**Background**

Teaching and research laboratories distil solvents in small glass stills. They need a plain glass distilling bridge: a tube that carries vapour from the neck of a boiling flask across and down into the top of a condenser. Both vessels stand in clamps under a low shelf.

**Goals**

- Work with either end as the inlet, with a clear passage of at least 17 mm throughout.
- Let condensate drip clear of the greased joint faces, and hold no liquid in pockets.
- Carry vapour at up to 250 °C, stand a sudden change of 100 K, and go through an autoclave at 121 °C.
- Work from full vacuum to 0.1 bar over atmosphere, with joint clips fitted.
- Bear 10 N up or down at one joint while the other is held, as happens when a joint is freed.
- Weigh no more than 160 g.

**Constraints**

- Each end enters an upright ISO 383 NS 29/32 socket: 29.2 mm at the mouth, 26.0 mm at the small end, 32 mm long, taper 1 in 10 on the diameter. At least 10 mm is free below the small end.
- The socket mouths are level and their axes are 265 ±1 mm apart.
- Size 29 joint clips must fit. Their upper jaw takes a stem of 24 to 27 mm.
- Nothing may rise more than 60 mm above the socket mouths.
- Volume is 1,000 a year, at a works cost of no more than 40 dollars.
- The maker is a small glassworks. Its tube bender cannot bend tighter than 1.5 tube diameters, nor take a tube that has been worked on the lathe. Its joint grinder swings work up to 300 mm across.

---

**What loads a bridge that only carries vapour**

Pressure is the mild case. Full vacuum on a 24 mm tube with a 2 mm wall gives 0.1 × 12 / 2 = 0.6 MPa of compression. At each joint it draws the cone in with 670 mm² × 0.1 = 67 N. At 0.1 bar over, the lift is 6.7 N a joint against 0.7 N of weight, so the clips are needed.

Handling is the hard case. With one cone held and 10 N down on the other, the held leg carries 10 × 265 + 1.5 × 132.5 = 2,849 N mm, weight included. I design to 7 MPa in tension, the usual long-term figure for borosilicate glass.

Heat sets the glass. Soda-lime glass expands nearly three times as much as borosilicate 3.3, so a 100 K change strains it nearly three times as hard. Fused silica would stand far more heat than is asked, but its tube costs many times more, and the 40 dollar aim rules it out. Borosilicate glass 3.3 it is. Between 20 and 250 °C the span grows 265 × 3.3e-6 × 230 = 0.20 mm, which the clamps can take up.

**A level span between two upright legs**

The socket mouths are level and either end may be the inlet, so the bridge is symmetrical: two upright legs, two 90° bends and a level span. A sloping span would drain one way only, but it would fix which end is the inlet. The price of a level span is that some condensate runs back to the flask.

**Keeping the flame away from the ground tapers**

The tapers must be accurate, and a flame close by can distort them. A finished bridge cannot be ground: spun about one cone, it sweeps 2 × (265 + 14.6) = 559 mm, and the grinder takes 300 mm. The real choice is therefore where the last seal goes.

| Option | At the brief's limits | Verdict |
|---|---|---|
| Machine-bent tube, with a finished cone sealed to each end | The span axis can be 48 mm above the mouths. A 24 mm tube needs a 36 mm bend radius, so the seal is within 12 mm of a ground face | Loses, though it needs less hand work |
| Long-shanked cones fused to a straight tube, then bent | The bender cannot take lathe-worked tube, and bending by hand brings the flame close to a finished taper | Loses |
| Two bent halves, ground, then fused in the span | Each half swings 266 mm, and the flame is about 160 mm of glass from either taper | Chosen |

To keep both pieces inside the grinder's swing, the seam must lie roughly 115 to 150 mm from each cone's axis. I put it at the middle, 132.5 mm. Both halves are then the same piece, with one set of tools and gauges, which serves the cost aim. The moment at the seam is also only half that at the held leg: 10 × 132.5 / 703 mm³ = 1.9 MPa from the applied load.

**Heavy legs, light span**

One tube size throughout would be simpler, but neither candidate works.

- **24 × 2 mm throughout:** the section modulus is 703 mm³, so the held leg sees 2,849 / 703 = 4.1 MPa. A short, thin-walled bend flattens under load, which raises its peak about two and a half times, to some 10 MPa. That is too much.
- **26 × 2.8 mm throughout:** the modulus is 1,072 mm³ and the leg sees 2.7 MPa. But the section is 66 mm² larger, which over the 207 mm of straight span adds 30 g to the 140 g of a bridge with only its legs that heavy. That makes about 170 g, before counting the heavier bends. The limit is 160 g.

So the legs are heavy and the span is light: 24 mm outside with a 2 mm wall. Legs of 26 × 2.8 mm, easing to the span's size through the bend, would narrowly miss. With 10 N down I estimate 6.8 MPa inside such a bend and 6.5 MPa at the held shoulder's root, or 7.5 MPa there if the socket grips as if rigid. With 10 N up, the bend would reach 7.2 MPa.

The legs are therefore 26 mm outside with a 3.4 mm wall. The bend is still 25 mm outside with a 2.5 mm wall where it meets the span, and the outside eases to 24 mm over the next 10 mm. The leg's modulus rises from 1,072 to 1,212 mm³, and the rest of the bend gains more than that 13%. The worst figure falls to 7.5 × 1,072 / 1,212 = 6.6 MPa, or 6.7 MPa with the weight of the added glass. The bend falls to 7.2 × 1,072 / 1,212 = 6.4 MPa at most.

The bore narrows from 20 mm in the span to 19.2 mm in the leg only as the bend drops away, so no sill dams the level span. The 26 mm leg also suits the clip's jaw.

The bend radius is 29 mm on the centre line, tighter than the bender can make, so the bends are blown by hand. The highest point, where the bend meets the span, stands 13 + 29 + 12.5 = 54.5 mm above the socket mouths. About 9 mm of straight leg is left between the shoulder's root and the bend.

**The cone, its shoulder and its tip**

The standard fixes the ground face: 29.2 mm tapering to 26.0 mm over 32 mm. The wall behind most of it is about 2.2 mm.

Above the taper the outside drops from 29.2 to 26 mm. The leg's bending moment enters the cone here, so the root has a 6 mm radius and the bore leaves at least 3.4 mm of wall behind it. The sloping step is what the clip bears on.

Below the taper a drip tip projects 8 mm. It is 23.5 mm across, which leaves (26.0 − 23.5) / 2 = 1.25 mm a side inside the socket's small end, so drops fall clear of the greased faces. Its rim is fire-polished.

The taper stands 1.25 mm proud of the tip and 1.6 mm proud of the leg, so the grinding wheel runs out at both ends.

The bore follows the outside. It opens to 24.7 mm near the top of the cone and narrows downwards to 19.9 mm in the tip, like a funnel, so no ledge holds liquid.

**How each piece is made at 1,000 a year**

This volume does not pay for moulds, and a bent tube cannot be pressed anyway.

| Piece | Count | Material | Process | What it asks of the shape |
|---|---|---|---|---|
| Bridge half | 2 | Borosilicate glass 3.3 | Cone tooled on the glass lathe from 26 × 2.8 mm tube, with the glass for the leg and bend pushed up to its heavier wall; 24 × 2 mm span tube sealed on; bend blown by hand; annealed; taper ground | Round sections, blended inside corners, 0.3 mm of grinding stock a side, a taper proud at both ends |
| Seam | 1 | The same glass | Butt-fused in a flame, blown smooth, whole bridge annealed | Equal, round, straight tube ends: 103.5 mm of straight span on each half |

The glass is bought as drawn tube. Clips and grease are the laboratory's own.

**Order of assembly**

1. Tool, seal, bend and anneal each half.
2. Grind each taper and check it with a ring gauge.
3. Stand both halves in a jig with two sockets, 265 mm apart and parallel.
4. Fuse the seam and blow it smooth.
5. Anneal the whole bridge and look for strain in polarised light.
6. Leak-test samples, protect the cones and box.

**Check against the brief**

| Target | Verdict |
|---|---|
| Either end as inlet | Met: the halves are identical |
| Passage at least 17 mm | Met: 19.2 mm in the legs, the narrowest place |
| Drips clear of the joint faces, no pockets | Met in shape: 1.25 mm clear a side, a bore that narrows down each cone, and a level span with no dip |
| 250 °C vapour, 121 °C autoclave | Met: the glass's strain point is above 500 °C |
| 100 K sudden change | To be tested |
| Full vacuum to 0.1 bar over | Straight tube met: 0.6 MPa of compression under vacuum, where even tension is allowed 7. Hand-blown bends, tightness and clip hold to be tested |
| 10 N up or down at one joint | Not yet shown: the estimate is 6.7 MPa at most against 7, a margin that hand-blown walls can use up. To be proved by load tests; see below |
| 160 g | Met as modelled: 68.2 cm³ × 2.23 = 152 g. Hand-blown walls must keep within the other 8 g |
| NS 29/32 sockets, 10 mm free below | Met in size: 8 mm tip. Each taper is gauged |
| Socket axes 265 ±1 mm apart | 265 mm nominal; the jig's result is to be tested |
| Size 29 clips | Stem met at 26 mm; seating on the sloping shoulder to be tested |
| 60 mm above the mouths | Met: 54.5 mm |
| 40 dollars | Not costed. Served by borosilicate rather than silica, like halves and no moulds; the glassworks' hand labour must be priced before release |

The handling load is the weak spot. The worst estimate, 6.7 MPa at the held shoulder's root in a rigid socket, is close to the limit of 7, and hand-blown walls vary. The heavy glass from the shoulder's root through the bend leaves only 8 g in hand and makes the 100 K change harder to stand. Before release, samples must bear well over 10 N both ways in load tests, as glass weakens under lasting load. Until then both vessels are clamped, and one clamp is eased before a joint is freed. If the bend fails them, the 5.5 mm of unused height can go into a larger bend radius. If the shoulder's root fails, its wall can thicken inwards, where the bore has 2.2 mm to spare.

The other trade-off is labour: two hand-blown bends take more skill than a machine-bent tube. That is the price of keeping the flame off the tapers.

design.py (build123d, millimetres) builds the pieces and their assembly, and ends with product, the parts list, where each made piece names the folder of its shop programs. Its other words: bodies: what moves as one, the first standing still; joins: how the copies of a body hold; order: each copy with the way it comes from, and how far; yearly: how many are made in a year; spec: the ratings, loads, sizes and flows of such a product.

FILE: design.py
"""Glass distilling bridge: a twice-bent borosilicate tube with an NS 29/32 cone on each leg."""
from build123d import *


# Span
SPACING = 265  # between the axes of the cones
SPAN_Z = 82  # axis of the span over the tips
TUBE_D = 24
WALL = 2
SEAM_X = SPACING / 2  # from a cone's axis to the butt seam, in straight tube far from the ground faces

# Leg, the cone's own shank, which narrows through the bend to the span
LEG_D = 26
LEG_WALL = 3.4  # heavy wall, for the moment in the shoulder's root and the bend
BEND_R = 29
BEND_END_D = 25  # outside, where the bend meets the span; the bore there is the span's, so no sill dams it
EASE_L = 10  # of span, over which the outside eases to the tube's
LEG_TOP = SPAN_Z - BEND_R

# Ground face: ISO 383 cone NS 29/32, for a socket of that size; taper within 0.006 in 10, Ra 1 or finer
CONE_D = 29.2
CONE_L = 32
TAPER = 1 / 10  # on the diameter
CONE_SMALL_D = CONE_D - TAPER * CONE_L
CONE_WALL = 2.2

# Drip tip, which sheds drops clear of the socket
TIP_D = 23.5
TIP_L = 8
TIP_WALL = 1.8
RIM_R = 0.5  # fire-polished
LEAD_IN = 1  # height of the step from the tip up to the ground face
TIP_BLEND_R = 1

# Shoulder, on which a size 29 joint clip bears
CONE_TOP = TIP_L + CONE_L
SHOULDER_H = 2
SHOULDER_R = 6  # wide root, where the leg's moment enters the cone
BLEND_R = 2  # in the bore
BORE_RAMP = 2  # the bore eases over this length beside a step

GLASS = "borosilicate glass 3.3"


def cone_outside(stock=0):
    """Corners (r, z, radius) from tip to bend; stock is left on the ground face."""
    return [
        (TIP_D / 2, 0, RIM_R),
        (TIP_D / 2, TIP_L - LEAD_IN, TIP_BLEND_R),
        (CONE_SMALL_D / 2 + stock, TIP_L, 0),
        (CONE_D / 2 + stock, CONE_TOP, 0),
        (LEG_D / 2, CONE_TOP + SHOULDER_H, SHOULDER_R),
        (LEG_D / 2, LEG_TOP, 0),
    ]


def cone_bore():
    """Corners (r, z, radius) from tip to bend; the bore follows the outside and drains."""
    return [
        (TIP_D / 2 - TIP_WALL, 0, RIM_R),
        (TIP_D / 2 - TIP_WALL, TIP_L - BORE_RAMP, BLEND_R),
        (CONE_SMALL_D / 2 - CONE_WALL, TIP_L + BORE_RAMP, BLEND_R),
        (CONE_D / 2 - CONE_WALL, CONE_TOP - BORE_RAMP - SHOULDER_H / 2, BLEND_R),
        (LEG_D / 2 - LEG_WALL, CONE_TOP + SHOULDER_H / 2, BLEND_R),  # full wall behind the shoulder's root
        (LEG_D / 2 - LEG_WALL, LEG_TOP, 0),
    ]


def make_bridge_half():
    """Drip tip, cone, leg, bend and half the span; the origin is the middle of the tip's rim."""
    corners = cone_outside() + cone_bore()[::-1]
    bend_start = Plane.XY.offset(LEG_TOP)
    bend_end = Plane(origin=(BEND_R, 0, SPAN_Z), x_dir=(0, 0, -1), z_dir=(1, 0, 0))
    with BuildPart() as half:
        # Tip, cone and leg
        with BuildSketch(Plane.XZ) as section:
            Polygon(*[(r, z) for r, z, _ in corners], align=None)
            for r, z, radius in corners:
                if radius:
                    fillet(section.vertices().sort_by_distance((r, z, 0))[0], radius)
        revolve(axis=Axis.Z)
        # Bend
        with BuildLine(Plane.XZ) as centre_line:
            CenterArc((BEND_R, LEG_TOP), BEND_R, 180, -90)
        for plane, d in ((bend_start, LEG_D), (bend_end, BEND_END_D)):
            with BuildSketch(plane):
                Circle(d / 2)
        sweep(path=centre_line.line, multisection=True)
        for plane, bore in ((bend_start, LEG_D - 2 * LEG_WALL), (bend_end, TUBE_D - 2 * WALL)):
            with BuildSketch(plane):
                Circle(bore / 2)
        sweep(path=centre_line.line, multisection=True, mode=Mode.SUBTRACT)
        # Span
        with BuildSketch(Plane.XZ):
            Polygon(
                (BEND_R, SPAN_Z - TUBE_D / 2 + WALL),
                (BEND_R, SPAN_Z - BEND_END_D / 2),
                (BEND_R + EASE_L, SPAN_Z - TUBE_D / 2),
                (SEAM_X, SPAN_Z - TUBE_D / 2),
                (SEAM_X, SPAN_Z - TUBE_D / 2 + WALL),
                align=None,
            )
        revolve(axis=Axis((0, 0, SPAN_Z), (1, 0, 0)))
    return half.part


if __name__ == "__main__":
    bridge_half = make_bridge_half()
    assembly = Compound(children=[
        Location((-SPACING / 2, 0, 0)) * bridge_half,  # Bridge half-1
        Location((SPACING / 2, 0, 0), (0, 0, 180)) * bridge_half,  # Bridge half-2
    ])

WEIGHT = 1.5  # newtons
OVER_CONE = [-SPACING / 2, 0, LEG_TOP]
ON_SOCKET = [-SPACING / 2, 0, CONE_TOP - CONE_L / 2]
SHOULDER = [-SPACING / 2, 0, CONE_TOP]
CLIP_TRAVEL = 15
WORKING_C = [-20, 250]
OVERPRESSURE = 0.1  # bar

product = {
    "name": "Glass distilling bridge, NS 29/32",
    "yearly": 1000,
    "pieces": {
        # The glass is colourless throughout; the taper is frosted by its grinding and has no finish of its own
        "Bridge half": {"folder": "bridge_half", "material": GLASS, "finish": "clear"},
    },
    "bodies": {"bridge": ["Bridge half-1", "Bridge half-2"]},
    # Butt seam, fused in the flame and blown smooth while a two-socket jig holds the cones parallel at their spacing
    "joins": [["Bridge half-1", "Bridge half-2", "weld"]],
    "order": [
        {"put": ["Bridge half-1"]},
        {"put": ["Bridge half-2"], "from": [1, 0, 0], "travel": 20},
    ],
    "spec": {
        "size": [SPACING + CONE_D, CONE_D, SPAN_Z + BEND_END_D / 2],
        "grams": 152,
        "mates": [["Bridge half-1", "NS 29/32 cone"], ["Bridge half-2", "NS 29/32 cone"]],
        "wetted": ["Bridge half-1", "Bridge half-2"],
        "meets": ["water", "ethanol", "acetone", "autoclave"],
        "range_c": WORKING_C,
        "celsius": WORKING_C,
        "bar": OVERPRESSURE,  # only with a clip on each joint; a still runs open to the air or under vacuum
        "flows": [{"of": "solvent vapour", "bar": OVERPRESSURE, "bore": 18,
                   "in": [-SPACING / 2, 0, TIP_L / 2], "out": [SPACING / 2, 0, TIP_L / 2]}],
        "loads": [
            {"on": "Bridge half-2", "newtons": 10, "way": [0, 0, -1], "at": [SPACING / 2, 0, CONE_TOP]},
            {"in": "Bridge half-1", "bar": 1},
        ],
        # Flask, condenser and clips are other ware; each act at a joint is the same at both ends
        "acts": [
            {"act": "lift", "mate": "bench", "from": 0, "to": 100,
             "grip": "Bridge half-1", "at": [0, 0, SPAN_Z], "hold": "bench", "by": ["weight"],
             "curve": [[0, 0], [1, WEIGHT], [100, WEIGHT]], "source": "worked"},
            {"act": "ground joint on", "mate": "NS 29/32 socket", "from": 0, "to": CONE_TOP,
             "grip": "Bridge half-1", "at": OVER_CONE, "hold": "flask neck", "by": ["taper", "grease"],
             "curve": [[0, -WEIGHT], [CONE_TOP - 1, -WEIGHT], [CONE_TOP - 0.2, 3], [CONE_TOP, 15]], "source": "usual value"},
            {"act": "turn the flask to spread the grease", "mate": "NS 29/32 socket", "from": 0, "to": 180,
             "grip": "flask neck", "at": ON_SOCKET, "hold": "Bridge half-1", "by": ["taper", "grease"],
             "curve": [[0, 0], [3, 250], [15, 170], [180, 150]], "source": "worked"},
            {"act": "spring clamp on", "mate": "joint clip 29", "from": 0, "to": CLIP_TRAVEL,
             "grip": "joint clip 29", "at": SHOULDER, "hold": "Bridge half-1", "by": ["jaws of the bought clip"],
             "curve": [[0, 0], [5, 20], [9, 0], [12, -5], [CLIP_TRAVEL, 5]], "source": "usual value"},
            {"act": "spring clamp off", "mate": "joint clip 29", "from": CLIP_TRAVEL, "to": 0,
             "grip": "joint clip 29", "at": SHOULDER, "hold": "Bridge half-1", "by": ["jaws of the bought clip"],
             "curve": [[CLIP_TRAVEL, 0], [11, 15], [7, 0], [4, -5], [0, 0]], "source": "usual value"},
            {"act": "ground joint off", "mate": "NS 29/32 socket", "from": CONE_TOP, "to": -5,
             "grip": "Bridge half-1", "at": OVER_CONE, "hold": "flask neck", "by": ["taper", "grease"],
             "curve": [[CONE_TOP, 0], [CONE_TOP - 0.1, 20], [CONE_TOP - 1, 3], [CONE_TOP - 3, WEIGHT], [-5, WEIGHT]],
             "source": "usual value"},
        ],
    },
}
